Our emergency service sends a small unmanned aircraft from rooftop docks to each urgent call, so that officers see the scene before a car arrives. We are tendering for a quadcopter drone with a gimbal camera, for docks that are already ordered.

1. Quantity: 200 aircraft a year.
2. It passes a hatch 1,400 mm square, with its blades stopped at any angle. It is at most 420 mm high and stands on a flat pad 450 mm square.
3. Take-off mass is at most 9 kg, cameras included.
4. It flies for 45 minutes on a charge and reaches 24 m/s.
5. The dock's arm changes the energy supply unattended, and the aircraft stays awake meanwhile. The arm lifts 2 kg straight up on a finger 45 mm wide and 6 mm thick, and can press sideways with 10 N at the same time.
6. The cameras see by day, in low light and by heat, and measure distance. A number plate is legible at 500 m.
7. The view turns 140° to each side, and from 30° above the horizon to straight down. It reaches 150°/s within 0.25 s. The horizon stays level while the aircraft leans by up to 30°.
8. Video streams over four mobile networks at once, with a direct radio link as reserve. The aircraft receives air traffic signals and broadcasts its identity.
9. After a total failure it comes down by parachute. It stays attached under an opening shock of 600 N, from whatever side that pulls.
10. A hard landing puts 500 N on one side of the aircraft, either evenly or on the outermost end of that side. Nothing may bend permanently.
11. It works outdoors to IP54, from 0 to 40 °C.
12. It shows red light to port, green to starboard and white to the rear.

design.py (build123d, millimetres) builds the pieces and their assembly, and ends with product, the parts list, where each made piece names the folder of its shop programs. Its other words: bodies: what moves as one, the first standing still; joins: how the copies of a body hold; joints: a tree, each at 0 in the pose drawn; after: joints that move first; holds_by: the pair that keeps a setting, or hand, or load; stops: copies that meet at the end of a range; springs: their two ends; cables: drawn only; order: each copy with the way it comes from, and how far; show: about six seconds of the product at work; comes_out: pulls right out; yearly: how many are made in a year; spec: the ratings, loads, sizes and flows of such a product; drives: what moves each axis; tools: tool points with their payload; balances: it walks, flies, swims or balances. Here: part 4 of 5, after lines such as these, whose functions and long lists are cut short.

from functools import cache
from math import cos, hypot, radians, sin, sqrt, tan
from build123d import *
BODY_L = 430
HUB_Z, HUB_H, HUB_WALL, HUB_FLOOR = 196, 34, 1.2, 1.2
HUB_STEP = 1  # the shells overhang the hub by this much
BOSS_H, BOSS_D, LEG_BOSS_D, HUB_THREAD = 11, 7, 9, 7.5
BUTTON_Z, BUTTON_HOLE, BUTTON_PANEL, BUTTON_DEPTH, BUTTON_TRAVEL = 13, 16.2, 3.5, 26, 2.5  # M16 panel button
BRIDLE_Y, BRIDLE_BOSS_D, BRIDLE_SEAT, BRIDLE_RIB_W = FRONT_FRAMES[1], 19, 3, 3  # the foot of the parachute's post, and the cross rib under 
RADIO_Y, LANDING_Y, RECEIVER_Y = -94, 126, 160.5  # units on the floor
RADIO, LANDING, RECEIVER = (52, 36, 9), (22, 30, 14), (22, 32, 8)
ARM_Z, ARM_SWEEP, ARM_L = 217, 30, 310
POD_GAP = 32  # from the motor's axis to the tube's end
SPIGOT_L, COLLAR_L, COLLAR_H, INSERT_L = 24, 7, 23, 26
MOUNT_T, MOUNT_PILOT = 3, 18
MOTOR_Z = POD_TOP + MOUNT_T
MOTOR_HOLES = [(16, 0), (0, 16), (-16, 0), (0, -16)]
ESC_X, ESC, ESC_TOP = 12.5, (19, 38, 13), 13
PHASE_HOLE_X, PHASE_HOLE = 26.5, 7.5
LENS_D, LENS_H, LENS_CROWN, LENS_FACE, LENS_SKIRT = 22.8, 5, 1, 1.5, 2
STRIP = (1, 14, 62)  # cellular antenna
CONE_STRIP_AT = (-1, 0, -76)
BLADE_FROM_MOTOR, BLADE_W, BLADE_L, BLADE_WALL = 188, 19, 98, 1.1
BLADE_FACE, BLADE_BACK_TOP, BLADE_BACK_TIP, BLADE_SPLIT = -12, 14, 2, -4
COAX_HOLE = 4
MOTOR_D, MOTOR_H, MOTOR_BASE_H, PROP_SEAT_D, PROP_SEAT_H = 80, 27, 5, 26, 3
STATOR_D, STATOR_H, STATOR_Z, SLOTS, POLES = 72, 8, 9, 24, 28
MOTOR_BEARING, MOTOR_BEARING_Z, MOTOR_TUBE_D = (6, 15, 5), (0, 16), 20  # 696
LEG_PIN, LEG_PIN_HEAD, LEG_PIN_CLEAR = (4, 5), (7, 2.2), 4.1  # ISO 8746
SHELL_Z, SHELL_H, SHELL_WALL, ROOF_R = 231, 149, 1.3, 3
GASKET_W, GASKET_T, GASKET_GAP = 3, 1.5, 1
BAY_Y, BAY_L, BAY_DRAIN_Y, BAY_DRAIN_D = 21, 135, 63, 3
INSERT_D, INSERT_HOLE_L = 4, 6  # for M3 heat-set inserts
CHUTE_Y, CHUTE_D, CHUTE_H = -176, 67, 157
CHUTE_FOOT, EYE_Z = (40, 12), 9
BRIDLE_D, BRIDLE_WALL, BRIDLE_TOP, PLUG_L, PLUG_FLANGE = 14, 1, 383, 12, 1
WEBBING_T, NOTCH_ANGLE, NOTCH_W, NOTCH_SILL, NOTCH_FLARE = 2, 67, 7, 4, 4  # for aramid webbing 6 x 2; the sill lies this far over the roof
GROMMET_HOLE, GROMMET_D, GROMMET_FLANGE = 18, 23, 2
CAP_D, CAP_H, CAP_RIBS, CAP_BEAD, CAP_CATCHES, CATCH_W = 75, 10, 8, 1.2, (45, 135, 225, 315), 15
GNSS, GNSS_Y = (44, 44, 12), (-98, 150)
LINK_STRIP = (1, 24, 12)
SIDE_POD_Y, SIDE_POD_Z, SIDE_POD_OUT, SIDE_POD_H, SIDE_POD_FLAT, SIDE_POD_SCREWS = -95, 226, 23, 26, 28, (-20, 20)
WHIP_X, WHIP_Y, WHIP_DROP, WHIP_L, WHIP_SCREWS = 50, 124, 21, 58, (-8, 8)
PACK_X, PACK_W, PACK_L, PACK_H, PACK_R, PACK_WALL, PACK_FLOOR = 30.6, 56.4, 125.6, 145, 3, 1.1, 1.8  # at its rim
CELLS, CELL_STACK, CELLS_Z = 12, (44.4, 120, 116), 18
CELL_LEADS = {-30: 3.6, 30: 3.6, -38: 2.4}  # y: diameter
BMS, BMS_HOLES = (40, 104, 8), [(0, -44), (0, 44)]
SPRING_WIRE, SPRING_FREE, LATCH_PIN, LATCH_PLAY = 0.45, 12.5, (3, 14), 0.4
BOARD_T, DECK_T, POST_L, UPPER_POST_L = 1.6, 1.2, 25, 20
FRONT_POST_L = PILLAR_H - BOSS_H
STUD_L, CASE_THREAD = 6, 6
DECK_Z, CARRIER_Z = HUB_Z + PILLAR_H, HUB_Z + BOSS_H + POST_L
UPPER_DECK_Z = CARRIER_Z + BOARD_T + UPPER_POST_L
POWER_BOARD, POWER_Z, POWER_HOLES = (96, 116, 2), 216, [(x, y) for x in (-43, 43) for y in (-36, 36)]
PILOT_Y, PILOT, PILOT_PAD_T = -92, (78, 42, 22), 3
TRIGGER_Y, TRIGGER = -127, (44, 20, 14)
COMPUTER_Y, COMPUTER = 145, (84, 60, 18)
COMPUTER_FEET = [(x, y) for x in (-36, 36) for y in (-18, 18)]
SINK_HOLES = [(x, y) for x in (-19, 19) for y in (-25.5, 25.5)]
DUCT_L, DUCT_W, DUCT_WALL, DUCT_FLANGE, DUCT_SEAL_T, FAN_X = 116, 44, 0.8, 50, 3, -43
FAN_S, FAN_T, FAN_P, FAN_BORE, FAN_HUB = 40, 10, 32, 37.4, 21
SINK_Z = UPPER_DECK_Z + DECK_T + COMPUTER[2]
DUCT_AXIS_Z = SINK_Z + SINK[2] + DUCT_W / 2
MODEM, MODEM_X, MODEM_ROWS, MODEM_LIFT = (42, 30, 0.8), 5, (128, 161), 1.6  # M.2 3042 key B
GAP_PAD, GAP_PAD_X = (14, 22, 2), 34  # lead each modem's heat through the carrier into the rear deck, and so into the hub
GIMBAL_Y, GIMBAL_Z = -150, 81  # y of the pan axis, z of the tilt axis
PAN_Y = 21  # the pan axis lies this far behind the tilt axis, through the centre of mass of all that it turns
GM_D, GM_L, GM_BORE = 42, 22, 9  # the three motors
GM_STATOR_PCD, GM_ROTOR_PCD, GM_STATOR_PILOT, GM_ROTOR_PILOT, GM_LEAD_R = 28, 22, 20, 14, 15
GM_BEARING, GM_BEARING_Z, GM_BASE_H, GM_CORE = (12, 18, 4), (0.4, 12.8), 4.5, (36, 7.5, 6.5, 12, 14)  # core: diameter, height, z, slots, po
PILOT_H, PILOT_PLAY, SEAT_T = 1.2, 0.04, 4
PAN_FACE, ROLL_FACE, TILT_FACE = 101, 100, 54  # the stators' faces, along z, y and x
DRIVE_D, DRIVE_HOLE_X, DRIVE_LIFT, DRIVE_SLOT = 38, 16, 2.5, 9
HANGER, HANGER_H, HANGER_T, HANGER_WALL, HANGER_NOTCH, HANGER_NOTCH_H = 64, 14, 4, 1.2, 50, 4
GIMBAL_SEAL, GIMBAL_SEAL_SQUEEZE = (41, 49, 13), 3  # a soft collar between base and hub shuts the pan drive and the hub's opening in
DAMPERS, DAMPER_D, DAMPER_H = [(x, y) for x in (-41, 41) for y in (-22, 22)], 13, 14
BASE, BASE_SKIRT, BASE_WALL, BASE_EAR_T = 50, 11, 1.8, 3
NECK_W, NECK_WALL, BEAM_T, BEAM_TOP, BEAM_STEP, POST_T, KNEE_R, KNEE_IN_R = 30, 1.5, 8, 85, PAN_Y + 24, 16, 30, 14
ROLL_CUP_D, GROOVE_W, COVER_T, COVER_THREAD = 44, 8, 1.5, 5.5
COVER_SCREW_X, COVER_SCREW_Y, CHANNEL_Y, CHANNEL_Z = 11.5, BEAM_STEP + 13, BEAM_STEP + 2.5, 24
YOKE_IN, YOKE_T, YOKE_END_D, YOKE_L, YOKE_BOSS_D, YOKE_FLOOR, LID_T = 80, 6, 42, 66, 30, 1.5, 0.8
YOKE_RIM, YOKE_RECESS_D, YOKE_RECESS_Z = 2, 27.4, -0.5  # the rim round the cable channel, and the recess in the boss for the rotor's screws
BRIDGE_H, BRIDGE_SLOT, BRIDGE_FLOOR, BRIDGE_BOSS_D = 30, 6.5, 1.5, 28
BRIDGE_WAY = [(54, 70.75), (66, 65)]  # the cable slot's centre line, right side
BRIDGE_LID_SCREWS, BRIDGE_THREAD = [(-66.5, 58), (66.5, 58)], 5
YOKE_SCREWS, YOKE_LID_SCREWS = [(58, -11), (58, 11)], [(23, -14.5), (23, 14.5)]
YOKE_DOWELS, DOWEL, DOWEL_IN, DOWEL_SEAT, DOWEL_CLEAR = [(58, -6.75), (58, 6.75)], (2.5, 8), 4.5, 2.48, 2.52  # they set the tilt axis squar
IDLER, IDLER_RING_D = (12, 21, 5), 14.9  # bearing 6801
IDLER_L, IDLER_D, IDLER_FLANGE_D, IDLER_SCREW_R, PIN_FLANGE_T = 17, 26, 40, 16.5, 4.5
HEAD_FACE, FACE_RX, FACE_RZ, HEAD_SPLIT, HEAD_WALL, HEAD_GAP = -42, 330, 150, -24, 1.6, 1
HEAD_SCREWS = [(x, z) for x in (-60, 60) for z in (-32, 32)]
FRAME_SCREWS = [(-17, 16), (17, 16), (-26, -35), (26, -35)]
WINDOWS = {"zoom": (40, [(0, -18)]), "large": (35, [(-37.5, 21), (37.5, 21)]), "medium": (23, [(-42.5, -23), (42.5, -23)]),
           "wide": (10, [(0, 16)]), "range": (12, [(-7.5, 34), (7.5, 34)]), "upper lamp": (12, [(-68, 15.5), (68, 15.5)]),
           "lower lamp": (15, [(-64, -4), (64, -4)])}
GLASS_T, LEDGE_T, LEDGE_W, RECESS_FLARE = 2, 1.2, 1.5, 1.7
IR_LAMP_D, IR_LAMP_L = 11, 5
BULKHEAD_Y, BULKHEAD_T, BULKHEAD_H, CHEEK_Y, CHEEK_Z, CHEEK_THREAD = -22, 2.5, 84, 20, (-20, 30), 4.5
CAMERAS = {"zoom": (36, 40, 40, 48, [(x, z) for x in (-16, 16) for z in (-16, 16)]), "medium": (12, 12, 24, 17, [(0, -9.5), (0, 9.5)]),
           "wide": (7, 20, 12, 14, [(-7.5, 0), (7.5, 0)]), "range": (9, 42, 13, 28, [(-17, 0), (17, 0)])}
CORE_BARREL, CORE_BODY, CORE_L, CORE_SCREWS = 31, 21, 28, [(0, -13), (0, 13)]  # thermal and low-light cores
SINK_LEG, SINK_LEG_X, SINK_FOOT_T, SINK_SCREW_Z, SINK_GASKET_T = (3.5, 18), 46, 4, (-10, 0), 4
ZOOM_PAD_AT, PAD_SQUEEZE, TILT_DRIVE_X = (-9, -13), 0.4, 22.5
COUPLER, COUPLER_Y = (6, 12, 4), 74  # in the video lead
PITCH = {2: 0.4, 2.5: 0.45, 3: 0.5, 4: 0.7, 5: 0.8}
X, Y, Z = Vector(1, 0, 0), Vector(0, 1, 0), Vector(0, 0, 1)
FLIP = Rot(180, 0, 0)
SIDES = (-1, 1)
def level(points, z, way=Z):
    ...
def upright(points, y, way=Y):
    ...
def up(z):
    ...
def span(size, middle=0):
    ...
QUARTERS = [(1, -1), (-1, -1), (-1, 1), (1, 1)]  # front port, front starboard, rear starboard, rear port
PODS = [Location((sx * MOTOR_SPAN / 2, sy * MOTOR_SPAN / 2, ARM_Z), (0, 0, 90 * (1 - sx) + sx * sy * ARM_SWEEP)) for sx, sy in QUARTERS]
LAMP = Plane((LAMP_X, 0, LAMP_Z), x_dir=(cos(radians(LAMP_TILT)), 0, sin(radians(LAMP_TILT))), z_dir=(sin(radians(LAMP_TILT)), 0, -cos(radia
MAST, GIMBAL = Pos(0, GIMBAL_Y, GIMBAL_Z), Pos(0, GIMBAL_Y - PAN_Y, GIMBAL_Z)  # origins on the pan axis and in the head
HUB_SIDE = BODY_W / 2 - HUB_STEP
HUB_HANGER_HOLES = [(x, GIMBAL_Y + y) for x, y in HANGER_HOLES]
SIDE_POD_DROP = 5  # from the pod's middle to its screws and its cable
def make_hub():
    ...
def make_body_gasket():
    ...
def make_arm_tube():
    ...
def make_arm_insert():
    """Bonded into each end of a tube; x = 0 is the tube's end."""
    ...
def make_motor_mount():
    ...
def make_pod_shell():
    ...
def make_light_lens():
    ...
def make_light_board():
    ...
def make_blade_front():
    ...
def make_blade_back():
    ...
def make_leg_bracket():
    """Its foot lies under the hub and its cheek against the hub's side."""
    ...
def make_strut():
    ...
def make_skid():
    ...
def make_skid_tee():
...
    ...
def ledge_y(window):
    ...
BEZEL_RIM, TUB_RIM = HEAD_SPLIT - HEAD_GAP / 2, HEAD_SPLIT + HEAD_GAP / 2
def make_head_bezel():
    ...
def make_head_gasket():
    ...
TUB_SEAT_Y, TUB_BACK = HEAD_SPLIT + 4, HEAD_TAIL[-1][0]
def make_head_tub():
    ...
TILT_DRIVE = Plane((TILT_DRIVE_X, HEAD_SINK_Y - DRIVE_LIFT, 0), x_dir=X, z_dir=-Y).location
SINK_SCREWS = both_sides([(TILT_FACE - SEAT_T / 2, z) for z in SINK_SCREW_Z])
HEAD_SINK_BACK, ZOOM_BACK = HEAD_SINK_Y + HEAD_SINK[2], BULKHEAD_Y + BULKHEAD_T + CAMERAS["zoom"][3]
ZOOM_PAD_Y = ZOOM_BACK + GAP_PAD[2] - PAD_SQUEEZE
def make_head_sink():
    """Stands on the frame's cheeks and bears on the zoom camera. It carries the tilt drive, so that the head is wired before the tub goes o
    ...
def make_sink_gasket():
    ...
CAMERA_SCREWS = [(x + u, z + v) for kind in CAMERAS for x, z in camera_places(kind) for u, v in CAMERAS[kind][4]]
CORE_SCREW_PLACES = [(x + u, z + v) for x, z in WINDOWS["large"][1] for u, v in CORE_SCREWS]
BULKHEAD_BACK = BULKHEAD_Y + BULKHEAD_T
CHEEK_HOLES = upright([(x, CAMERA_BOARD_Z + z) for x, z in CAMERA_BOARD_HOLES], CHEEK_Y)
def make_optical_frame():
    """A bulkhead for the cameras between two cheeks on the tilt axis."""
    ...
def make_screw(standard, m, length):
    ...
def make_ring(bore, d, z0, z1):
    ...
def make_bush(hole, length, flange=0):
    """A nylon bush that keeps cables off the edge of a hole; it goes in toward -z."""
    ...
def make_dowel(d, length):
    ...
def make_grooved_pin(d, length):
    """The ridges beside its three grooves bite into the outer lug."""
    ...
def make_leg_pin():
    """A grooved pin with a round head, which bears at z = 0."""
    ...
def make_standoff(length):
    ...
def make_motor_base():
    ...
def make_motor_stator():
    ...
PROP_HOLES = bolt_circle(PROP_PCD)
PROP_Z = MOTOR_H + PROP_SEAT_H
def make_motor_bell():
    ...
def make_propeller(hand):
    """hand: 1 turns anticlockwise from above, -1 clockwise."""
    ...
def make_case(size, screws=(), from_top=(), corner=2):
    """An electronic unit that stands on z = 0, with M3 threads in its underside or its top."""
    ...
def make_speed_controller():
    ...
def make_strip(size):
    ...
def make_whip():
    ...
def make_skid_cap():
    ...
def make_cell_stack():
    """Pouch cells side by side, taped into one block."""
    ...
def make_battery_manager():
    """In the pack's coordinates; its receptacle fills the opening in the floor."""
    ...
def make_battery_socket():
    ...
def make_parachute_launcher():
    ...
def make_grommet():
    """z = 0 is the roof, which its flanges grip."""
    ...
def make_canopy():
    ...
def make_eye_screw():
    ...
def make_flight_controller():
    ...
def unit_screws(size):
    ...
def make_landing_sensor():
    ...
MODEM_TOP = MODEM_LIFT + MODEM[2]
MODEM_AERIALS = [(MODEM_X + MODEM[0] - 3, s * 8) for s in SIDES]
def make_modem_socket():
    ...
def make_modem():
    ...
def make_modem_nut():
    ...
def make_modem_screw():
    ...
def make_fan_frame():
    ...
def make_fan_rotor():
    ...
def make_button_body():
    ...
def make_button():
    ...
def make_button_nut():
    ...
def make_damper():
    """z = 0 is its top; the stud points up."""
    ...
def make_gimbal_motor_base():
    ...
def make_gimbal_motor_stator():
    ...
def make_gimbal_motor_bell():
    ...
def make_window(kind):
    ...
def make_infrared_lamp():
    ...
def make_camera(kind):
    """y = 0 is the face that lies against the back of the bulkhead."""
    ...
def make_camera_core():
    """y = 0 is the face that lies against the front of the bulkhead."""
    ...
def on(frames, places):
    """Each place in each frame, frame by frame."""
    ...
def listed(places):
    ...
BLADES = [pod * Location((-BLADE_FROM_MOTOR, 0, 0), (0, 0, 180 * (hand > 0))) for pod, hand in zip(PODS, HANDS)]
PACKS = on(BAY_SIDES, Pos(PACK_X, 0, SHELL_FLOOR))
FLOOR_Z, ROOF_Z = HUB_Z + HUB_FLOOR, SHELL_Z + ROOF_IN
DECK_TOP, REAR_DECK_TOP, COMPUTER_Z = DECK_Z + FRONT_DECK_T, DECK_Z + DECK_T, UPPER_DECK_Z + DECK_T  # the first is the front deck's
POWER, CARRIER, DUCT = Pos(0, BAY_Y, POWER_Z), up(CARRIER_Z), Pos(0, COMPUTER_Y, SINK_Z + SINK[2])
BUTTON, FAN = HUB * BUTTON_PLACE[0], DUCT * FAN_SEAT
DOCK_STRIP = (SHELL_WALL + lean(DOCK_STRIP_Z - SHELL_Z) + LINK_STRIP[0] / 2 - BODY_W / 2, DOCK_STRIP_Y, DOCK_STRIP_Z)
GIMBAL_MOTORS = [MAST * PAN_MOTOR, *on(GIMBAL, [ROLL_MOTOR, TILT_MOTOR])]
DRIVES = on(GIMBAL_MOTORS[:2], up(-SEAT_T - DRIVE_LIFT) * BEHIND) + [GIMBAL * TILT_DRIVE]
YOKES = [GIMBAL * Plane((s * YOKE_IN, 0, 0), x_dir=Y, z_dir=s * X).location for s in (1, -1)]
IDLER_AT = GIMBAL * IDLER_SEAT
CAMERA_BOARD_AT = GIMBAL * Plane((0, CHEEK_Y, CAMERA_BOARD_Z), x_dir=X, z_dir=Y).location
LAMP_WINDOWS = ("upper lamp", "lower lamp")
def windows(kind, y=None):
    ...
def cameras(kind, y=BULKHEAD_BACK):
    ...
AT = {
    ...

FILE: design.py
    "Modem socket": on(CARRIER, MODEM_SEATS),
    "Modem": on(CARRIER, MODEM_SEATS),
    "Modem nut": on(CARRIER, level(MODEM_NUTS, BOARD_T)),
    "Modem screw": on(CARRIER, level(MODEM_NUTS, BOARD_T + MODEM_TOP)),
    "Gap pad": level(on_seats(GAP_PAD_X), CARRIER_Z + BOARD_T) + level(on_seats(GAP_PAD_X), REAR_DECK_TOP)
    + [GIMBAL * Plane((ZOOM_PAD_AT[0], ZOOM_PAD_Y, ZOOM_PAD_AT[1]), x_dir=Z, z_dir=-Y).location],
    "Computer deck": [up(UPPER_DECK_Z)],
    "Video computer": [Pos(0, COMPUTER_Y, COMPUTER_Z)],
    "Computer screw": on(Pos(0, COMPUTER_Y), level(COMPUTER_FEET, UPPER_DECK_Z, -Z)),
    "Heat sink": [Pos(0, COMPUTER_Y, SINK_Z)],
    "Air duct": [DUCT],
    "Duct seal": on(DUCT, DUCT_ENDS),
    "Duct screw": on(DUCT, level(SINK_HOLES, 3)),
    "Fan frame": [FAN],
    "Fan rotor": [FAN],
    "Fan screw": on(FAN, level(FAN_HOLES, FAN_T)),
    # Gimbal
    "Gimbal hanger": [Pos(0, GIMBAL_Y, HUB_Z)],
    "Hanger screw": level(HUB_HANGER_HOLES, HUB_Z + BOSS_H),
    "Damper": on(Pos(0, GIMBAL_Y), level(DAMPERS, HUB_Z - HANGER_T)),
    "Damper screw": on(MAST, level(DAMPERS, BASE_EAR_TOP - BASE_EAR_T, -Z)),
    "Gimbal base": [MAST],
    "Gimbal seal": [MAST * up(PAN_FACE + SEAT_T - GIMBAL_SEAL_SQUEEZE / 2)],
    "Video coupler": [Pos(17.5, RADIO_Y, FLOOR_Z + RADIO[2]), GIMBAL * Pos(4, COUPLER_Y, BEAM_UNDER + NECK_WALL)],
    "Gimbal motor base": GIMBAL_MOTORS,
    "Gimbal motor stator": GIMBAL_MOTORS,
    "Gimbal motor bearing": on(GIMBAL_MOTORS, [up(z) for z in GM_BEARING_Z]),
    "Encoder reader": GIMBAL_MOTORS,
    "Encoder ring": GIMBAL_MOTORS,
    "Gimbal motor bell": GIMBAL_MOTORS,
    "Stator screw": on(GIMBAL_MOTORS, level(STATOR_HOLES, -SEAT_T, -Z)),
    "Gimbal drive board": DRIVES,
    "Drive screw": on(DRIVES[0], level(DRIVE_HOLES, BOARD_T)),
    "Tilt drive screw": on(DRIVES[2], level(DRIVE_HOLES, BOARD_T)),
    "Pan arm": [GIMBAL],
    "Pan rotor screw": on(GIMBAL, PAN_ROTOR_HOLES),
    "Pan cover": [GIMBAL],
    "Pan cover screw": on(on(GIMBAL, COVER_TOP_HOLES), up(COVER_T)),
    "Cup screw": on(GIMBAL, CUP_SCREWS),
    "Yoke bridge": [GIMBAL],
    "Roll rotor screw": on(GIMBAL, upright(ROTOR_HOLES, BRIDGE_SLOT_BACK, -Y)),
    "Shaft liner": on(GIMBAL, upright([(0, 0)], ROLL_ROTOR + PILOT_H)) + on(YOKES, up(-YOKE_BOSS_H - PILOT_H) * FLIP),
    "Bridge liner": on(on(GIMBAL, BRIDGE_BORES), up(-BRIDGE_SPOT_L)),
    "Idler liner": [IDLER_AT * up(IDLER_L - IDLER[2]) * FLIP],
    "Lead bush": [GIMBAL_MOTORS[2] * Pos(0, -GM_LEAD_R, -SEAT_T) * FLIP],
    "Bridge cover": [GIMBAL * up(BRIDGE_H / 2)],
    "Bridge cover screw": on(GIMBAL, level(BRIDGE_LID_SCREWS, BRIDGE_H / 2 + LID_T)),
    "Yoke dowel": on(YOKES, level(YOKE_DOWELS, -DOWEL_IN)),
    "Yoke arm": YOKES,
    "Tilt rotor screw": on(YOKES, level(ROTOR_HOLES, YOKE_RECESS_Z)),
    "Yoke cover": on(YOKES, up(YOKE_T)),
    "Yoke screw": on(YOKES, level(YOKE_SCREWS, YOKE_T + LID_T)),
    "Yoke cover screw": on(YOKES, level(YOKE_LID_SCREWS, YOKE_T + LID_T)),
    "Idler housing": [IDLER_AT],
    "Idler screw": on(IDLER_AT, level(IDLER_SCREWS, SEAT_T)),
    "Idler outer ring": [IDLER_AT * up(IDLER_L - IDLER[2])],
    "Idler inner ring": [IDLER_AT * up(IDLER_L - IDLER[2])],
    "Idler pin": [IDLER_AT],
    # Head
    "Optical frame": [GIMBAL],
    "Zoom camera": cameras("zoom"),
    "Mid-range camera": cameras("medium"),
    "Wide camera": cameras("wide"),
    "Rangefinder": cameras("range"),
    "Low-light camera": cameras("large", BULKHEAD_Y)[:1],
    "Thermal camera": cameras("large", BULKHEAD_Y)[1:],
    "Camera screw": on(GIMBAL, upright(CAMERA_SCREWS, BULKHEAD_Y, -Y) + upright(CORE_SCREW_PLACES, BULKHEAD_BACK)),
    "Camera board": [CAMERA_BOARD_AT],
    "Camera board screw": on(on(GIMBAL, CHEEK_HOLES), up(BOARD_T)),
    "Head bezel": [GIMBAL],
    "Zoom window": windows("zoom"),
    "Low-light window": windows("large")[:1],
    "Thermal window": windows("large")[1:],
    "Mid-range window": windows("medium"),
    "Wide window": windows("wide"),
    "Small filter window": windows("range") + windows("upper lamp"),
    "Large filter window": windows("lower lamp"),
    "Infrared lamp": [at for kind in LAMP_WINDOWS for at in windows(kind, ledge_y(kind))],
    "Bezel insert": on(GIMBAL, upright(FRAME_SCREWS, BULKHEAD_Y) + upright(HEAD_SCREWS, HEAD_SPLIT)),
    "Frame screw": on(GIMBAL, upright(FRAME_SCREWS, BULKHEAD_BACK)),
    "Head gasket": [GIMBAL * Plane((0, BEZEL_RIM, 0), x_dir=X, z_dir=Y).location],
    "Head tub": [GIMBAL],
    "Head sink": [GIMBAL],
    "Sink screw": on(GIMBAL, upright(SINK_SCREWS, CHEEK_Y + SINK_FOOT_T)),
    "Sink gasket": [GIMBAL * Plane((0, HEAD_SINK_BACK, 0), x_dir=X, z_dir=Y).location],
    "Tub screw": on(GIMBAL, upright(HEAD_SCREWS, TUB_SEAT_Y)),
}

# Screws: standard, diameter, length. Each machine screw is locked by a nylon patch on its thread
SCREWS = {
    "Arm screw": ("ISO7380", 4, 6), "Root screw": ("ISO4762", 3, 10), "Mount screw": ("ISO4762", 3, 10), "Controller screw": ("ISO4762", 2.5, 6),
    "Pod screw": ("ISO4762", 2.5, 10), "Blade screw": ("TAPPING", 2.2, 13), "Blade tip screw": ("TAPPING", 2.2, 9.5), "Motor screw": ("ISO10642", 3, 8),
    "Propeller screw": ("ISO7380", 3, 10), "Leg screw": ("ISO4762", 4, 16), "Tee screw": ("ISO4762", 4, 12), "Shell screw": ("ISO7380", 3, 6),
    "Foot screw": ("ISO7380", 3, 6), "Launcher screw": ("ISO4762", 3, 10), "Side pod screw": ("TAPPING", 2.9, 9.5), "Whip mount screw": ("TAPPING", 2.9, 9.5),
    "Power board screw": ("TAPPING", 2.9, 9.5), "Manager screw": ("ISO10642", 2.5, 6), "Pack lid screw": ("TAPPING", 2.2, 6.5),
    "Unit screw": ("ISO7380", 3, 6), "Deck screw": ("ISO7380", 3, 6), "Front deck screw": ("ISO7380", 3, 8),
    "Trigger screw": ("ISO7380", 3, 8), "Post screw": ("ISO7380", 5, 16), "Computer screw": ("ISO7380", 3, 6), "Duct screw": ("ISO4762", 3, 10),
    "Fan screw": ("TAPPING", 2.9, 16), "Hanger screw": ("ISO7380", 3, 16), "Damper screw": ("ISO4762", 3, 8), "Stator screw": ("ISO7380", 2.5, 8),
    "Drive screw": ("ISO7380", 2.5, 6), "Tilt drive screw": ("ISO7380", 2.5, 6), "Pan rotor screw": ("ISO10642", 2.5, 12),
    "Pan cover screw": ("ISO7380", 2.5, 6), "Cup screw": ("ISO7380", 2.5, 16), "Bridge cover screw": ("ISO7380", 2.5, 5), "Sink screw": ("ISO4762", 2, 8),
    "Roll rotor screw": ("ISO7380", 2.5, 8), "Tilt rotor screw": ("ISO7380", 2.5, 8), "Yoke screw": ("ISO7380", 3, 12),
    "Yoke cover screw": ("ISO7380", 2.5, 6), "Idler screw": ("ISO7380", 2.5, 8), "Camera screw": ("ISO4762", 2, 6), "Camera board screw": ("ISO4762", 2, 5),
    "Frame screw": ("ISO4762", 2.5, 8), "Tub screw": ("ISO4762", 2.5, 8),
}


def placed(name, piece=None):
    return [at * (piece or make_screw(*SCREWS[name])) for at in AT[name]]


if __name__ == "__main__":
    assembly = Compound(children=[
        *placed("Hub", make_hub()),  # Hub
        *placed("Arm tube", make_arm_tube()),  # Arm tube
        *placed("Arm insert", make_arm_insert()),  # Arm insert
        *placed("Arm screw"),  # Arm screw
        *placed("Root screw"),  # Root screw
        *placed("Motor mount", make_motor_mount()),  # Motor mount
        *placed("Mount screw"),  # Mount screw
        *placed("Speed controller", make_speed_controller()),  # Speed controller
        *placed("Controller screw"),  # Controller screw
        *placed("Pod shell", make_pod_shell()),  # Pod shell
        *placed("Pod screw"),  # Pod screw
        *placed("Light board", make_light_board()),  # Light board
        *placed("Red lens", make_light_lens()),  # Red lens
        *placed("Green lens", make_light_lens()),  # Green lens
        *placed("Clear lens", make_light_lens()),  # Clear lens
        *placed("Cone antenna", make_strip(STRIP)),  # Cone antenna
        *placed("Blade front", make_blade_front()),  # Blade front
        *placed("Blade back", make_blade_back()),  # Blade back
        *placed("Blade antenna", make_strip(STRIP)),  # Blade antenna
        *placed("Blade screw"),  # Blade screw
        *placed("Blade tip screw"),  # Blade tip screw
        *placed("Coax bush", make_bush(COAX_HOLE, HUB_WALL, 0.4)),  # Coax bush
        *placed("Phase bush", make_bush(PHASE_HOLE, MOUNT_T, 0.8)),  # Phase bush
        *placed("Motor base", make_motor_base()),  # Motor base

        *placed("Motor stator", make_motor_stator()),  # Motor stator
        *placed("Motor bearing", make_ring(*MOTOR_BEARING[:2], 0, MOTOR_BEARING[2])),  # Motor bearing
        *placed("Motor bell", make_motor_bell()),  # Motor bell
        *placed("Motor screw"),  # Motor screw
        *placed("Propeller CW", make_propeller(-1)),  # Propeller CW
        *placed("Propeller CCW", make_propeller(1)),  # Propeller CCW
        *placed("Propeller screw"),  # Propeller screw
        *placed("Leg bracket", make_leg_bracket()),  # Leg bracket
        *placed("Leg screw"),  # Leg screw
        *placed("Strut", make_strut()),  # Strut
        *placed("Leg pin", make_leg_pin()),  # Leg pin
        *placed("Skid tee", make_skid_tee()),  # Skid tee
        *placed("Tee screw"),  # Tee screw
        *placed("Skid", make_skid()),  # Skid
        *placed("Skid cap", make_skid_cap()),  # Skid cap
        *placed("Body gasket", make_body_gasket()),  # Body gasket
        *placed("Body frame", make_body_frame()),  # Body frame
        *placed("Nose shell", make_nose_shell()),  # Nose shell
        *placed("Tail shell", make_tail_shell()),  # Tail shell
        *placed("Battery bay", make_battery_bay()),  # Battery bay
        *placed("Lap seal", make_lap_seal()),  # Lap seal
        *placed("Socket seal", make_socket_seal()),  # Socket seal
        *placed("Shell insert", make_ring(3, INSERT_D, -4, 0)),  # Shell insert
        *placed("Foot screw"),  # Foot screw
        *placed("Shell screw"),  # Shell screw
        *placed("Parachute cap", make_parachute_cap()),  # Parachute cap
        *placed("Parachute launcher", make_parachute_launcher()),  # Parachute launcher
        *placed("Canopy", make_canopy()),  # Canopy
        *placed("Launcher screw"),  # Launcher screw
        *placed("Bridle post", make_bridle_post()),  # Bridle post
        *placed("Post plug", make_post_plug()),  # Post plug
        *placed("Post foot", make_post_foot()),  # Post foot
        *placed("Post screw"),  # Post screw
        *placed("Post grommet", make_grommet()),  # Post grommet
        *placed("Bridle eye", make_eye_screw()),  # Bridle eye
        *placed("Button body", make_button_body()),  # Button body
        *placed("Button", make_button()),  # Button
        *placed("Button nut", make_button_nut()),  # Button nut
        *placed("Side pod", make_side_pod()),  # Side pod
        *placed("Side pod screw"),  # Side pod screw
        *placed("Link antenna", make_strip(LINK_STRIP)),  # Link antenna
        *placed("Dock antenna", make_strip(LINK_STRIP)),  # Dock antenna
        *placed("Whip mount", make_whip_mount()),  # Whip mount
        *placed("Whip mount screw"),  # Whip mount screw
        *placed("Whip antenna", make_whip()),  # Whip antenna
        *placed("Satellite receiver", make_case(GNSS)),  # Satellite receiver
        *placed("Power board", make_power_board()),  # Power board
        *placed("Power board screw"),  # Power board screw
        *placed("Battery socket", make_battery_socket()),  # Battery socket
        *placed("Battery latch", make_battery_latch()),  # Battery latch
        *placed("Latch pin", make_grooved_pin(*LATCH_PIN)),  # Latch pin
        *placed("Latch spring", make_latch_spring()),  # Latch spring
        *placed("Pack case", make_pack_case()),  # Pack case
        *placed("Battery manager", make_battery_manager()),  # Battery manager
        *placed("Manager screw"),  # Manager screw
        *placed("Cell tray", make_cell_tray()),  # Cell tray
        *placed("Cell stack", make_cell_stack()),  # Cell stack
        *placed("Swell pad", make_swell_pad()),  # Swell pad
        *placed("Cell pad", make_cell_pad()),  # Cell pad
        *placed("Pack lid", make_pack_lid()),  # Pack lid
        *placed("Lid seal", make_lid_seal()),  # Lid seal
        *placed("Pack lid screw"),  # Pack lid screw
        *placed("Link radio", make_case(RADIO, unit_screws(RADIO))),  # Link radio
        *placed("Landing sensor", make_landing_sensor()),  # Landing sensor
        *placed("Traffic receiver", make_case(RECEIVER, unit_screws(RECEIVER))),  # Traffic receiver
        *placed("Unit screw"),  # Unit screw
        *placed("Front standoff", make_standoff(FRONT_POST_L)),  # Front standoff
        *placed("Standoff", make_standoff(POST_L)),  # Standoff
        *placed("Upper standoff", make_standoff(UPPER_POST_L)),  # Upper standoff
        *placed("Front deck", make_front_deck()),  # Front deck
        *placed("Rear deck", make_rear_deck()),  # Rear deck
        *placed("Front deck screw"),  # Front deck screw
        *placed("Deck screw"),  # Deck screw
        *placed("Parachute trigger", make_case(TRIGGER, unit_screws(TRIGGER))),  # Parachute trigger
        *placed("Trigger screw"),  # Trigger screw
        *placed("Controller pad", make_pilot_pad()),  # Controller pad
        *placed("Flight controller", make_flight_controller()),  # Flight controller
        *placed("Modem carrier", make_modem_carrier()),  # Modem carrier
        *placed("Modem socket", make_modem_socket()),  # Modem socket
        *placed("Modem", make_modem()),  # Modem
        *placed("Modem nut", make_modem_nut()),  # Modem nut
        *placed("Modem screw", make_modem_screw()),  # Modem screw
        *placed("Gap pad", make_strip(GAP_PAD)),  # Gap pad
        *placed("Computer deck", make_computer_deck()),  # Computer deck
        *placed("Video computer", make_case(COMPUTER, tuple(COMPUTER_FEET), tuple(SINK_HOLES))),  # Video computer
        *placed("Computer screw"),  # Computer screw
        *placed("Heat sink", make_heat_sink()),  # Heat sink
        *placed("Air duct", make_air_duct()),  # Air duct
        *placed("Duct seal", make_duct_seal()),  # Duct seal
        *placed("Duct screw"),  # Duct screw
        *placed("Fan frame", make_fan_frame()),  # Fan frame
        *placed("Fan rotor", make_fan_rotor()),  # Fan rotor
        *placed("Fan screw"),  # Fan screw
        *placed("Gimbal hanger", make_gimbal_hanger()),  # Gimbal hanger
        *placed("Hanger screw"),  # Hanger screw
        *placed("Damper", make_damper()),  # Damper
        *placed("Damper screw"),  # Damper screw
        *placed("Gimbal base", make_gimbal_base()),  # Gimbal base
        *placed("Gimbal seal", make_gimbal_seal()),  # Gimbal seal
        *placed("Video coupler", make_strip(COUPLER)),  # Video coupler
        *placed("Gimbal motor base", make_gimbal_motor_base()),  # Gimbal motor base
        *placed("Gimbal motor stator", make_gimbal_motor_stator()),  # Gimbal motor stator
        *placed("Gimbal motor bearing", make_ring(*GM_BEARING[:2], 0, GM_BEARING[2])),  # Gimbal motor bearing
        *placed("Encoder reader", make_ring(GM_BEARING[0] + 1, GM_BEARING[1], 6, 7.5)),  # Encoder reader
        *placed("Encoder ring", make_ring(GM_BEARING[0], GM_BEARING[1] - 2, 8, 9.6)),  # Encoder ring
        *placed("Gimbal motor bell", make_gimbal_motor_bell()),  # Gimbal motor bell
        *placed("Stator screw"),  # Stator screw
        *placed("Gimbal drive board", make_gimbal_drive_board()),  # Gimbal drive board
        *placed("Drive screw"),  # Drive screw
        *placed("Tilt drive screw"),  # Tilt drive screw
        *placed("Pan arm", make_pan_arm()),  # Pan arm
        *placed("Pan rotor screw"),  # Pan rotor screw
        *placed("Pan cover", make_pan_cover()),  # Pan cover
        *placed("Pan cover screw"),  # Pan cover screw
        *placed("Cup screw"),  # Cup screw
        *placed("Yoke bridge", make_yoke_bridge()),  # Yoke bridge
        *placed("Roll rotor screw"),  # Roll rotor screw
        *placed("Shaft liner", make_bush(GM_BORE + LINER_GRIP, SEAT_T + PILOT_H)),  # Shaft liner
        *placed("Bridge liner", make_bush(BRIDGE_BORE_D + LINER_GRIP, BRIDGE_LINER_L)),  # Bridge liner
        *placed("Idler liner", make_bush(GM_BORE + LINER_GRIP, IDLER_LINER_L)),  # Idler liner
        *placed("Lead bush", make_bush(LEAD_HOLE, SEAT_T - 0.5, 0.6)),  # Lead bush
        *placed("Bridge cover", make_bridge_cover()),  # Bridge cover
        *placed("Bridge cover screw"),  # Bridge cover screw
        *placed("Yoke dowel", make_dowel(*DOWEL)),  # Yoke dowel
        *placed("Yoke arm", make_yoke_arm()),  # Yoke arm
        *placed("Tilt rotor screw"),  # Tilt rotor screw
        *placed("Yoke cover", make_yoke_cover()),  # Yoke cover
        *placed("Yoke screw"),  # Yoke screw
        *placed("Yoke cover screw"),  # Yoke cover screw
        *placed("Idler housing", make_idler_housing()),  # Idler housing
        *placed("Idler screw"),  # Idler screw
        *placed("Idler outer ring", make_ring(IDLER_RING_D + 0.4, IDLER[1], 0, IDLER[2])),  # Idler outer ring
        *placed("Idler inner ring", make_ring(IDLER[0], IDLER_RING_D, 0, IDLER[2])),  # Idler inner ring
        *placed("Idler pin", make_idler_pin()),  # Idler pin
        *placed("Optical frame", make_optical_frame()),  # Optical frame
        *placed("Zoom camera", make_camera("zoom")),  # Zoom camera
        *placed("Mid-range camera", make_camera("medium")),  # Mid-range camera
        *placed("Wide camera", make_camera("wide")),  # Wide camera
        *placed("Rangefinder", make_camera("range")),  # Rangefinder
        *placed("Low-light camera", make_camera_core()),  # Low-light camera
        *placed("Thermal camera", make_camera_core()),  # Thermal camera
        *placed("Camera screw"),  # Camera screw
        *placed("Camera board", make_camera_board()),  # Camera board
        *placed("Camera board screw"),  # Camera board screw
        *placed("Head bezel", make_head_bezel()),  # Head bezel
        *placed("Zoom window", make_window("zoom")),  # Zoom window
        *placed("Low-light window", make_window("large")),  # Low-light window
        *placed("Thermal window", make_window("large")),  # Thermal window
        *placed("Mid-range window", make_window("medium")),  # Mid-range window
        *placed("Wide window", make_window("wide")),  # Wide window
        *placed("Small filter window", make_window("range")),  # Small filter window
        *placed("Large filter window", make_window("lower lamp")),  # Large filter window
        *placed("Infrared lamp", make_infrared_lamp()),  # Infrared lamp
        *placed("Bezel insert", make_ring(2.5, 3.5, -4, 0)),  # Bezel insert
        *placed("Frame screw"),  # Frame screw
        *placed("Head gasket", make_head_gasket()),  # Head gasket
        *placed("Head tub", make_head_tub()),  # Head tub
        *placed("Head sink", make_head_sink()),  # Head sink
        *placed("Sink screw"),  # Sink screw
        *placed("Sink gasket", make_sink_gasket()),  # Sink gasket
        *placed("Tub screw"),  # Tub screw
    ])


# ---------------------------------------------------------------- cables

def way(place, *points):
    return [(place * Pos(*point)).position for point in points]


def mirrored(side, *points):
    return [Vector(side * x, y, z) for x, y, z in points]


def cable(d, finish, *runs):
    """runs: a body and the corners that the cable passes on it. Each corner is rounded to 3.3 diameters."""
    corners = [(body, Vector(point)) for body, points in runs for point in points]
    ways = [(b[1] - a[1]).normalized() for a, b in zip(corners, corners[1:])]
    through = [(*corners[0], ways[0])]
    for (body, corner), into, out in zip(corners[1:], ways, ways[1:]):
        cut = 3.3 * d * tan(radians(into.get_angle(out)) / 2)
        through += [(body, corner - into * cut, into), (body, corner + out * cut, out)] if cut > 0.3 else [(body, corner, into + out)]
    through.append((*corners[-1], ways[-1]))
    return {"d": d, "finish": finish, "through": [[body, list(point), list(heading.normalized())] for body, point, heading in through]}


POWER_WIRE, BUS_WIRE, PHASE_WIRE, VIDEO_WIRE, COAX = 2.6, 1.8, 1.8, 1.4, 1.13
RED, BLACK, GREY, BLUE = "red rubber", "black rubber", "grey rubber", "blue rubber"
XT30_X, XT30_PITCH, ARM_CAN_X = 18, 5, 30  # outlets on the front and rear edge of the power board
POWER_PLUGS = {"gimbal": (4.5, -1), "button": (-5.5, -1), "pilot": (40.5, -1), "trigger": (-40.5, -1), "computer": (4.5, 1), "modems": (-5.5, 1)}
CARRIER_PLUGS = {"supply": (-5.5, 103), "computer": (-19, 103), "landing": UNDER_SOCKETS[0], "traffic": UNDER_SOCKETS[1]}
DRIVE_IN, DRIVE_OUT, DRIVE_MOTOR = (9.6, 6.5), (0, -6), (0, -GM_LEAD_R)  # on a gimbal drive board
# On the camera board, as x and z of the head; the cameras except the zoom plug into its front, the rest into its back
CAMERA_PLUGS = {"low-light": (-37.5, 21), "thermal": (37.5, 21), "wide": (0, 16), "range": (0, 30), "starboard": (-24, 9), "port": (24, 9)}
HEAD_PLUGS = {"zoom": (-8, 10), "video": (-34, 10), "bus": (34, 10), "starboard lamps": (-43, 26), "port lamps": (43, 26)}
PLUG_Z, LANE_Z = POWER_Z + POWER_BOARD[2] + 2.3, HUB_Z + BOSS_H + 3
POWER_ENDS, RISERS = span(POWER_BOARD[1], BAY_Y), span(BAY_L + 15, BAY_Y)  # leads rise between the bay and the decks
MODEM_Z = CARRIER_Z + BOARD_T + MODEM_TOP + 1.5


def power_plug(name, out):
    """From a socket of the power board, straight out."""
    x, end = POWER_PLUGS[name]
    return [(x, POWER_ENDS[end > 0], PLUG_Z), (x, POWER_ENDS[end > 0] + end * out, PLUG_Z)]


def through_arm(k, y, z, start, lane):
    """Along arm k at y, z of its section, out of the root insert, and on to the lane that lies lane from the middle."""
    first, root = way(PODS[k], (start, y, z), (-POD_GAP - ARM_L - INSERT_L, y, z))
    return [first, root + (first - root) * ((QUARTERS[k][0] * lane - root.X) / (first - root).X)]


def arm_cables(k):
    (sx, sy), pod, face = QUARTERS[k], PODS[k], ESC_X - ESC[0] / 2
    edge, cables = POWER_ENDS[sy > 0], []
    for s, colour in zip(SIDES, (BLACK, RED)):
        pin = XT30_X - s * sy * sx * XT30_PITCH / 2
        run = through_arm(k, 1.4 * s, 3.6, face, XT30_X + (pin - XT30_X) * 0.6)
        cables.append(cable(POWER_WIRE, colour, ("frame", run + mirrored(sx, (pin, edge + sy * 20, PLUG_Z), (pin, edge, PLUG_Z)))))
    run = through_arm(k, 0, 0.9, face, XT30_X)
    cables.append(cable(BUS_WIRE, GREY, ("frame", run + mirrored(sx, (XT30_X, edge + sy * 52, ARM_Z), (ARM_CAN_X, edge + sy * 32, ARM_Z), (ARM_CAN_X, edge + sy * 9, PLUG_Z), (ARM_CAN_X, edge, PLUG_Z)))))
    for y in (-PHASE_WIRE, 0, PHASE_WIRE):
        cables.append(cable(PHASE_WIRE, BLACK, ("frame", way(pod, (face + ESC[0], y, 7), (PHASE_HOLE_X, y, 11), (PHASE_HOLE_X, y, MOTOR_Z + STATOR_Z - 1.5)))))
    loop = way(pod, (16, 12, 0), (16, 12, -5), (-3.5, 12, -6), (-3.5, -12, -6), (14, -12, -6), (18, 0, -7))  # lets the pod be taken off
    cables.append(cable(1.2, GREY, ("frame", loop + way(pod * LAMP, (0, 0, -LENS_H - BOARD_T)))))
    # Two coaxial cables, from the cone and the blade to one modem
    x, _, z = CONE_STRIP_AT
    starts = [way(pod, (x, 0, z + STRIP[2]), (x, 0, -2.5)), way(BLADES[k], (0, BLADE_FACE + BLADE_WALL + STRIP[0], -30), (0, 0, -30), (0, 0, -4.5))]
    for n, (start, z) in enumerate(zip(starts, (-2.5, -4.5))):
        run, (x, y) = start + through_arm(k, 0, z, 0, 20 + 2 * n)[1:], MODEM_AERIALS[n]
        y, over, lane = y + MODEM_ROWS[sy > 0], MODEM_Z + 5 + 2 * n + 4 * (sy > 0), 24.5 + 1.6 * n + 3.2 * (sy > 0)
        run += mirrored(sx, (20 + 2 * n, sy * 135, ARM_Z + z), (lane, sy * 112, LANE_Z + 1), (lane, RISERS[1], LANE_Z + 1), (lane, RISERS[1], over), (lane, y, over), (x, y, over))
        cables.append(cable(COAX, BLUE, ("frame", run + mirrored(sx, (x, y, MODEM_Z)))))
    return cables


def hank(y, half, zs):
    """A service loop, to and fro across the body at each height: it pays out when a shell is lifted off."""
    return [(s * half * (-1) ** k, y, z) for k, z in enumerate(zs) for s in SIDES]


def under_carrier(name, top):
    """From a unit on the floor, by a loop that lets the carrier be lifted."""
    (x, y), z = CARRIER_PLUGS[name], DECK_Z - 9
    return [(x, y, top), (x, y - 1, z - 2), (x - 18, y - 17, z - 2), (x + 18, y - 17, z), (x, y, z), (x, y, CARRIER_Z)]


def body_cables():
    pilot_back, pilot_z, front, port_z = PILOT_Y + PILOT[1] / 2, DECK_TOP + PILOT_PAD_T + 6, COMPUTER_Y - COMPUTER[1] / 2, COMPUTER_Z + 9
    radio_top, plug_z, side, riser = FLOOR_Z + RADIO[2], CARRIER_Z + BOARD_T + 2.1, -TRIGGER[0] / 2, RISERS[0]
    gnss_z, button_back, fan_x = ROOF_Z - GNSS[2], HUB_STEP - BODY_L / 2 + BUTTON_DEPTH + 7, FAN_X - 1
    dock_y, dock_z, roof = DOCK_STRIP[1], DOCK_STRIP[2] + 6, SHELL_Z + SHELL_H + WEBBING_T / 2 + 0.1
    notch = Location((0, CHUTE_Y, roof), (0, 0, NOTCH_ANGLE))
    runs = [
        (BUS_WIRE, GREY, power_plug("pilot", POWER_ENDS[0] - riser) + [(35, riser, pilot_z), (35, pilot_back, pilot_z)]),
        (POWER_WIRE, RED, power_plug("computer", 19) + [(4.5, POWER_ENDS[1] + 19, port_z), (4.5, front, port_z)]),
        (BUS_WIRE, RED, power_plug("modems", 15) + [(-5.5, POWER_ENDS[1] + 16, plug_z), (*CARRIER_PLUGS["supply"], plug_z)]),
        (BUS_WIRE, GREY, power_plug("button", 7) + [(-10.5, riser, LANE_Z + 4), (-10.5, -100, LANE_Z), (-10.5, -160, LANE_Z), (0, -174, HUB_Z + BUTTON_Z), (0, button_back, HUB_Z + BUTTON_Z)]),
        (BUS_WIRE, GREY, power_plug("trigger", POWER_ENDS[0] - riser) + [(-44, riser, DECK_TOP + 7), (-44, TRIGGER_Y, DECK_TOP + 7), (side, TRIGGER_Y, DECK_TOP + 7)]),
        (1.2, RED, [(10, TRIGGER_Y, DECK_TOP + TRIGGER[2]), (10, TRIGGER_Y, DECK_TOP + 20), (10, CHUTE_Y + sqrt(CHUTE_D**2 / 4 - 100), DECK_TOP + 20)]),
        (BUS_WIRE, GREY, [(-23, pilot_back, pilot_z), (-23, riser, pilot_z), (-23, riser, radio_top + 8), (-23, RADIO_Y + 4, radio_top + 8), (-23, RADIO_Y + 4, radio_top)]),
        (BUS_WIRE, GREY, [(0, PILOT_Y, DECK_TOP + PILOT_PAD_T + PILOT[2]), (0, PILOT_Y, 270), *hank(PILOT_Y, 45, (270, 300, 330))[1:], (45, GNSS_Y[0], 350), (0, GNSS_Y[0], 350), (0, GNSS_Y[0], gnss_z)]),
        (BUS_WIRE, GREY, [(0, front + COMPUTER[1], port_z), (0, 187, port_z), (0, 187, 330), *hank(166, 45, (330, 344)), (-45, GNSS_Y[1], 357), (0, GNSS_Y[1], 357), (0, GNSS_Y[1], gnss_z)]),
        (BUS_WIRE, GREY, [(*CARRIER_PLUGS["computer"], plug_z), (-19, RISERS[1], plug_z), (-19, RISERS[1], port_z), (-19, front, port_z)]),
        (VIDEO_WIRE, GREY, under_carrier("landing", FLOOR_Z + LANDING[2])),
        (VIDEO_WIRE, GREY, under_carrier("traffic", FLOOR_Z + RECEIVER[2])),
        *[(1.1, colour, [(fan_x, y, DUCT_AXIS_Z - FAN_S / 2), (fan_x, y, SINK_Z), (-50, y, SINK_Z - 4), (-50, y, COMPUTER_Z + 4), (-COMPUTER[0] / 2, y, COMPUTER_Z + 4)])
          for y, colour in zip(span(1.1, COMPUTER_Y), (RED, BLACK))],
        (COAX, BLUE, [(-18, dock_y, radio_top), (-18, dock_y, radio_top + 4.5), (-18, riser, radio_top + 4.5), (-48, riser, radio_top + 4.5), (-48, riser, 260), *hank(dock_y + 4, 48, (265, 285)), (-48, dock_y, dock_z),
                      (DOCK_STRIP[0] + 0.5, dock_y, dock_z)]),
        (WEBBING_T, "yellow fabric", way(notch, (CHUTE_D / 2 - 3, 0, NOTCH_SILL + 0.2), (CAP_D / 2 + 3, 0, NOTCH_SILL + 0.2), (CAP_D / 2 + 12, 0, 0))
         + [(0, BRIDLE_Y - 36, roof), (0, BRIDLE_Y - 10, BRIDLE_TOP + EYE_Z), (0, BRIDLE_Y, BRIDLE_TOP + EYE_Z)]),  # the bridle
    ]
    for s in SIDES:
        z, end = SIDE_POD_Z - SIDE_POD_DROP, HUB_SIDE + SIDE_POD_OUT - BLADE_WALL - LINK_STRIP[0]
        runs.append((COAX, BLUE, mirrored(s, (RADIO[0] / 2, SIDE_POD_Y, FLOOR_Z + 5), (46, SIDE_POD_Y, FLOOR_Z + 5), (52, SIDE_POD_Y, z), (end, SIDE_POD_Y, z))))
        runs.append((COAX, BLUE, mirrored(s, (6, RECEIVER_Y - 8, FLOOR_Z + RECEIVER[2]), (6, RECEIVER_Y - 8, LANE_Z), (WHIP_X + 0.8, WHIP_Y, LANE_Z), (WHIP_X + 0.8, WHIP_Y, HUB_Z - WHIP_DROP + 4.5))))
    cables = [cable(d, colour, ("frame", points)) for d, colour, points in runs]
    for pack, body in zip(PACKS, ("port pack", "starboard pack")):
        for (y, d), colour in zip(CELL_LEADS.items(), (RED, BLACK, GREY)):
            cables.append(cable(d, colour, (body, way(pack, (0, y, PACK_FLOOR + BMS[2]), (0, y, CELLS_Z)))))
    return cables

def gimbal_cables():
    mouth, board_back = BOARD_T + 1.5, CHEEK_Y + BOARD_T
    groove_z, post_y = BEAM_UNDER + NECK_WALL + 1.3, ROLL_FACE + SEAT_T + DRIVE_LIFT + mouth

    def head(*points):
        return way(GIMBAL, *points)

    def plug_in(drive, out):
        return way(drive, (DRIVE_IN[0], DRIVE_IN[1] + out, mouth), (*DRIVE_IN, mouth))

    def plug_out(drive, out):
        return way(drive, (*DRIVE_OUT, mouth), (DRIVE_OUT[0], DRIVE_OUT[1] + out, mouth))

    def out_of_pan(x):
        return head((x, PAN_Y, PAN_ROTOR + 2), (x, PAN_Y, groove_z), (x, CHANNEL_Y + 6, groove_z))

    def down_post(x):
        return head((x, ROLL_FACE + 6, groove_z + 3), (x, post_y, CHANNEL_Z + 8))

    def coupler(k, *ys):
        return way(AT["Video coupler"][k], *[(0, y * COUPLER[1] / 2, COUPLER[2] / 2) for y in ys])

    def round_yoke(s):
        x, (bend, last) = YOKE_IN + (YOKE_T + YOKE_FLOOR) / 2, BRIDGE_WAY
        corner = last[1] + (x - last[0]) * BRIDGE_RUN.Y / BRIDGE_RUN.X
        return head((-s, ROLL_ROTOR + 2, -s), (-s, bend[1], -s), (s * bend[0], bend[1], 0), (s * x, corner, 0), (s * x, 0, 0), (s * (TILT_FACE + GM_L - 2), 0, 0))

    def onto_board(plug, *points):
        return head(*points, (plug[0], board_back + 7, plug[1]), (plug[0], board_back, plug[1]))

    front, video_z = COMPUTER_Y - COMPUTER[1] / 2, COMPUTER_Z + 9
    lane_in = plug_in(DRIVES[0], 6.5)
    cables = [
        cable(BUS_WIRE, GREY, ("frame", power_plug("gimbal", 7) + [(10.5, RISERS[0], LANE_Z + 4), (10.5, -80, LANE_Z + 2), (lane_in[0].X, -110, LANE_Z), (lane_in[0].X, lane_in[0].Y, LANE_Z)] + lane_in)),
        cable(BUS_WIRE, GREY, ("frame", plug_out(DRIVES[0], 6.2) + way(MAST, (0, 0.2, PAN_FACE))), ("pan", out_of_pan(-1) + down_post(-1) + head((-2.4, post_y, 19.5)) + plug_in(DRIVES[1], 3))),
        cable(BUS_WIRE, GREY, ("pan", plug_out(DRIVES[1], 6.2) + head((0, ROLL_FACE, 0.2))), ("roll", round_yoke(1)), ("head", head((TILT_FACE, 0, 0))
              + head((22.5, 0, 0), (22.5, board_back + 6, 0), (19.5, board_back + 7, 20)) + plug_in(DRIVES[2], 13.5))),
        cable(BUS_WIRE, GREY, ("head", plug_out(DRIVES[2], 33) + onto_board(HEAD_PLUGS["bus"], (40, board_back + 8, 27)))),
        cable(VIDEO_WIRE, BLUE, ("frame", [(19, front, video_z), (19, RISERS[1], video_z), (10.5, RISERS[1], CARRIER_Z), (10.5, RISERS[1], LANE_Z), (13, 60, LANE_Z), (13, BRIDLE_Y, LANE_Z)] + coupler(0, 3, 1))),
        cable(VIDEO_WIRE, BLUE, ("frame", coupler(0, -1, -2.5) + [(4, -120, LANE_Z + 1), (2, GIMBAL_Y + 1.5, LANE_Z)] + way(MAST, (2, 1.5, PAN_FACE))), ("pan", out_of_pan(1.5) + coupler(1, -2, -1))),
        cable(VIDEO_WIRE, BLUE, ("pan", coupler(1, 1, 2) + down_post(1.5) + head((1.8, post_y, 1.8), (1.8, ROLL_FACE, 1.8))), ("roll", round_yoke(-1)),
              ("head", head((-TILT_FACE, 0, 0), (HEAD_PLUGS["video"][0], 0, 0), (HEAD_PLUGS["video"][0], board_back + 7, 0)) + onto_board(HEAD_PLUGS["video"]))),
    ]
    # Phases and encoder, from each motor to its drive
    for motor, drive, body in zip(GIMBAL_MOTORS, DRIVES, ("frame", "pan")):
        cables.append(cable(3, BLACK, (body, way(motor, (*DRIVE_MOTOR, 0)) + way(drive, (*DRIVE_MOTOR, 0)))))
    x, y, z = (TILT_DRIVE * Pos(*DRIVE_MOTOR, BOARD_T)).position
    cables.append(cable(BUS_WIRE, BLACK, ("head", head((TILT_FACE, -GM_LEAD_R, 0), (30, -GM_LEAD_R, 0), (28, -8, -32), (x, 14, -32), (x, 16, z), (x, y, z)))))
    # Cameras and lamps
    backs = {"low-light": BULKHEAD_Y + CORE_L, "thermal": BULKHEAD_Y + CORE_L, "wide": BULKHEAD_BACK + CAMERAS["wide"][3], "range": BULKHEAD_BACK + CAMERAS["range"][3]}
    runs = [head((CAMERA_PLUGS[name][0], y, CAMERA_PLUGS[name][1]), (CAMERA_PLUGS[name][0], CHEEK_Y, CAMERA_PLUGS[name][1])) for name, y in backs.items()]
    for name, (x, z) in zip(("starboard", "port"), WINDOWS["medium"][1]):
        y, (u, v) = BULKHEAD_BACK + CAMERAS["medium"][3], CAMERA_PLUGS[name]
        runs.append(head((x, y, z), (x, y + 7, z), (u, y + 12, v), (u, CHEEK_Y, v)))
    x, z = HEAD_PLUGS["zoom"]
    runs.append(head((x, ZOOM_BACK, -2), (x, ZOOM_BACK + 6, -2), (x, ZOOM_BACK + 6, z), (x, board_back, z)))
    cables += [cable(VIDEO_WIRE, GREY, ("head", points)) for points in runs]
    for n, kind in enumerate(LAMP_WINDOWS):
        for name, (x, z) in zip(("starboard lamps", "port lamps"), WINDOWS[kind][1]):
            s, y, (u, v) = x / abs(x), ledge_y(kind) + IR_LAMP_L, HEAD_PLUGS[name]
            v -= 1.5 * n
            cables.append(cable(0.9, RED, ("head", onto_board((u, v), (x, y, z), (x, y + 3.2, z), (s * 64, y + 3.2, v - 3), (s * 59, -10, v - 1), (s * 59, board_back + 7, v - 1)))))
    return cables


# ---------------------------------------------------------------- the product

def copies(name, share=0, of=1):
    """The names of a piece's copies, or one of several equal shares of them."""
    count = len(AT[name]) // of
    return [f"{name}-{share * count + k + 1}" for k in range(count)]


def every(*names, share=0, of=1):
    return [copy for name in names for copy in copies(name, share, of)]


def place_of(copy):
    name, number = copy.rsplit("-", 1)
    return AT[name][int(number) - 1]


def put(names, heading=Z, travel=60):
    return [{"put": listed(names), "from": list(heading), "travel": travel}]


def axis_of(place, heading=Z):
    return (place * Pos(heading)).position - place.position


def drive_in(names, travel=14, sense=1):
    """Screws, pins and the like, each along its own axis."""
    sets = {}
    for name in names:
        sets.setdefault(tuple(round(v, 6) + 0.0 for v in axis_of(place_of(name)) * sense), []).append(name)
    return [step for heading, same in sets.items() for step in put(same, Vector(heading), travel)]


def group(name, *steps):
    return [{"group": name, "steps": [step for some in steps for step in some]}]


def thread(m, start, end, male=False, pitch=None):
    return {"male": male, "d": m, "pitch": pitch or PITCH[m], "from": list(start), "to": list(end)}


def threads(places, m, depth):
    return [thread(m, at.position, (at * up(-depth)).position) for at in places]


def made(folder, material, finish, **more):
    return {"folder": folder, "material": material, "finish": finish, **more}


def bought(name, material, finish, grams, **more):
    return {"bought": name, "material": material, "finish": finish, "grams": grams, **more}


AL, AL_HARD, AL_SHEET = "aluminium 6061-T6", "aluminium 7075-T6", "aluminium 5052-H32"
ANODISED, CARBON, GRAPHITE, DARK = "#222224 anodised", "#121214 paint", "#3c3c3f plastic", "#232325 plastic"
ROTOR_MOTOR = "brushless outrunner motor 7208, 140 rpm/V, 48 V, 20 A peak"
GIMBAL_MOTOR = "hollow-shaft gimbal motor 42 x 22 with 17-bit encoder, 12 V, 1.5 A peak, 0.15 N m rated and 0.25 peak"
PARACHUTE, FAN_UNIT = "parachute with spring launcher, 67 x 157, for 10 kg", "axial fan with brushless motor, 40 x 40 x 10, 12 V 1 W"
BUTTON_UNIT = "sealed black push button M16, momentary, 3 A"
CELLULAR, PATCH = "cellular antenna strip 62 x 14, 600 to 3800 MHz", "antenna strip 24 x 12, 2.4 and 5.8 GHz"


def case_threads(size):
    return threads(level(unit_screws(size), 0, -Z), 3, CASE_THREAD)


def camera(name, kind, grams):
    return bought(name, "aluminium", "black plastic", grams, threads=threads(upright(CAMERAS[kind][4], 0, -Y), 2, 4))


def window(name, kind, finish, density=2.5):
    d = WINDOWS[kind][0]
    return bought(f"{name} {d} x {GLASS_T}", "glass", finish, round(0.785e-3 * d**2 * GLASS_T * density, 1))


def gap_pad(size):
    return bought("thermal gap pad {} x {} x {}, 3 W/mK".format(*size), "silicone", "grey rubber", round(2.6e-3 * size[0] * size[1] * size[2], 1))


def standoff(length):
    return bought(f"male-female hexagon standoff M3 x {length} + {STUD_L}, 5.5 across flats, aluminium", "aluminium", "aluminium", round(0.07 * length, 1),
                  threads=[thread(3, (0, 0, 0), (0, 0, -STUD_L), True), thread(3, (0, 0, length), (0, 0, length - STUD_L - 1))])


PIECES = {
    **{name: made(name.lower().replace(" ", "_"), material, finish) for material, finish, names in (
        (AL, ANODISED, ["Hub", "Motor mount", "Gimbal hanger", "Gimbal base", "Pan arm", "Yoke bridge", "Yoke arm", "Optical frame", "Head sink", "Post plug"]),
        (AL_HARD, "#77777a anodised", ["Skid tee"]),
        (AL_HARD, ANODISED, ["Arm insert", "Leg bracket", "Strut", "Skid", "Front deck"]),
        ("titanium Ti-6Al-4V", "#77777a anodised", ["Bridle post", "Post foot"]),
        ("aluminium 6063-T6", ANODISED, ["Arm tube"]),
        (AL_SHEET, ANODISED, ["Rear deck", "Computer deck", "Bridge cover", "Yoke cover"]),
        ("aluminium 6063-T6", "aluminium", ["Heat sink"]),
        ("stainless steel 303", "stainless steel", ["Idler pin", "Idler housing"]),
        ("stainless steel 304", "stainless steel", ["Latch spring"]),
        ("ASA", GRAPHITE, ["Nose shell", "Tail shell", "Battery bay"]),
        ("ASA", DARK, ["Body frame", "Pod shell"]),
        ("PC-ABS V0", DARK, ["Pack case"]),
        ("PA12", GRAPHITE, ["Parachute cap", "Battery latch", "Blade front", "Blade back", "Side pod", "Head bezel", "Head tub"]),
        ("PA12", DARK, ["Whip mount", "Pack lid", "Cell tray", "Air duct", "Pan cover"]),
        ("foam", "black foam", ["Body gasket", "Socket seal", "Duct seal", "Head gasket", "Cell pad", "Swell pad", "Gimbal seal", "Sink gasket"]),
        ("FR4", "green plastic", ["Power board", "Modem carrier", "Camera board", "Gimbal drive board", "Light board"]),
    ) for name in names},
    "Controller pad": made("pilot_pad", "foam", "black foam"),
    "Red lens": made("light_lens", "PC", "#ff6a48 plastic"),
    "Green lens": made("light_lens", "PC", "#a8f0a0 plastic"),
    "Clear lens": made("light_lens", "PC", "clear"),
    **{name: {"bought": f"{standard} {'M' * (standard != 'TAPPING')}{m}x{length}", "finish": "stainless steel" if name == "Arm screw" else "blackened steel"}
       for name, (standard, m, length) in SCREWS.items()},
    "Leg pin": bought(f"grooved pin with round head ISO 8746, {LEG_PIN[0]} x {LEG_PIN[1]}, stainless", "stainless steel 303", "stainless steel", 0.87),
    "Yoke dowel": {"bought": "ISO2338 {}x{}".format(*DOWEL)},
    "Video coupler": bought("in-line plug and socket, three ways, shielded, latching", "PBT", "black plastic", 0.5),
    "Latch pin": bought("grooved pin ISO 8741, 3 x 14, stainless", "stainless steel 303", "stainless steel", 0.8),
    "Shell insert": {"bought": "INSERT M3x4"},
    "Bezel insert": {"bought": "INSERT M2.5x4"},
    "Idler outer ring": {"bought": "BEARING 6801"},
    "Idler inner ring": {"bought": "BEARING 6801"},
    "Coax bush": bought(f"nylon cable bush for a {COAX_HOLE} hole", "PA6", "black plastic", 0.1),
    "Phase bush": bought(f"nylon cable bush for a {PHASE_HOLE} hole", "PA6", "black plastic", 0.1),
    "Post grommet": bought(f"rubber grommet for a {GROMMET_HOLE} mm hole, {GROMMET_HOLE} x {BRIDLE_D}, 1.5 mm panel", "rubber", "black rubber", 1.56, flexible=True),
    "Lead bush": bought(f"nylon cable bush for a {LEAD_HOLE} hole", "PA6", "black plastic", 0.1),
    "Lid seal": bought(f"self-adhesive closed-cell foam tape {LAP} x {GASKET_T}, 350 long", "EPDM foam", "black foam", 0.25),
    "Lap seal": bought(f"self-adhesive closed-cell foam tape {LAP} x {GASKET_T}", "EPDM foam", "black foam", 0.3),
    "Shaft liner": bought("cable bush of PTFE sleeve, 9 x 8, cut 5.2 long", "PTFE", "white plastic", 0.2),
    "Bridge liner": bought("cable bush of PTFE sleeve, 8 x 7, cut 10 long", "PTFE", "white plastic", 0.3),
    "Idler liner": bought("cable bush of PTFE sleeve, 9 x 8, cut 8.5 long", "PTFE", "white plastic", 0.3),
    "Front standoff": standoff(FRONT_POST_L),
    "Standoff": standoff(POST_L),
    "Upper standoff": standoff(UPPER_POST_L),
    "Motor base": bought(ROTOR_MOTOR, "aluminium", ANODISED, 30, threads=threads(level(MOTOR_HOLES, 0, -Z), 3, MOTOR_BASE_H)),
    "Motor stator": bought(ROTOR_MOTOR, "copper and electrical steel", "copper", 96),
    "Motor bearing": bought(ROTOR_MOTOR, "bearing steel", "steel", 4),
    "Motor bell": bought(ROTOR_MOTOR, "aluminium, steel and magnets", ANODISED, 62, threads=threads(level(PROP_HOLES, PROP_Z), 3, PROP_SEAT_H + 4)),
    "Propeller CW": bought("propeller 22 x 7.2 inch, clockwise", "carbon-epoxy", CARBON, 34),
    "Propeller CCW": bought("propeller 22 x 7.2 inch, anticlockwise", "carbon-epoxy", CARBON, 34),
    "Speed controller": bought("potted field-oriented speed controller, 12S, 20 A, limited regeneration, isolated CAN, with 5 V light output", "aluminium", "aluminium", 19),
    "Cone antenna": bought(CELLULAR, "FR4", "green plastic", 1.6),
    "Blade antenna": bought(CELLULAR, "FR4", "green plastic", 1.6),
    "Link antenna": bought(PATCH, "FR4", "green plastic", 0.6),
    "Dock antenna": bought(PATCH, "FR4", "green plastic", 0.6),
    "Whip antenna": bought("flexible whip antenna, 58 long", "steel wire in TPU", "black plastic", 1),
    "Satellite receiver": bought("RTK satellite receiver with patch antenna and compass, 5 V 0.6 W, CAN", "ABS", "black plastic", 28),
    "Skid cap": bought("rubber end cap for 22 tube, 27 x 30", "rubber EPDM", "#38383a rubber", 8),
    "Parachute launcher": bought(PARACHUTE, "carbon-epoxy", CARBON, 130),
    "Canopy": bought(PARACHUTE, "ripstop nylon", "orange fabric", 150),
    "Bridle eye": bought("eye screw M5 x 8, stainless", "stainless steel 304", "stainless steel", 6, threads=[thread(5, (0, 0, 0), (0, 0, -8), True)]),
    "Parachute trigger": bought("parachute trigger with its own protected cell, thermistor, inertial sensor and CAN, 5 V 0.3 W", "ABS", "red plastic", 16, threads=case_threads(TRIGGER)),
    "Button body": bought(BUTTON_UNIT, "stainless steel 304", "blackened steel", 13.7, threads=[thread(16, (0, 0, 0), (0, 0, -15), True, 1)]),
    "Button": bought(BUTTON_UNIT, "stainless steel 304", GRAPHITE, 2.3),
    "Button nut": bought(BUTTON_UNIT, "nickel brass", "nickel", 2.4, threads=[thread(16, (0, 0, -BUTTON_PANEL), (0, 0, -BUTTON_PANEL - 3), pitch=1)]),
    "Cell stack": bought("lithium pouch cell stack 12S, 45.6 V, 8 Ah, with thermistor", "lithium cells", "aluminium", 1280),
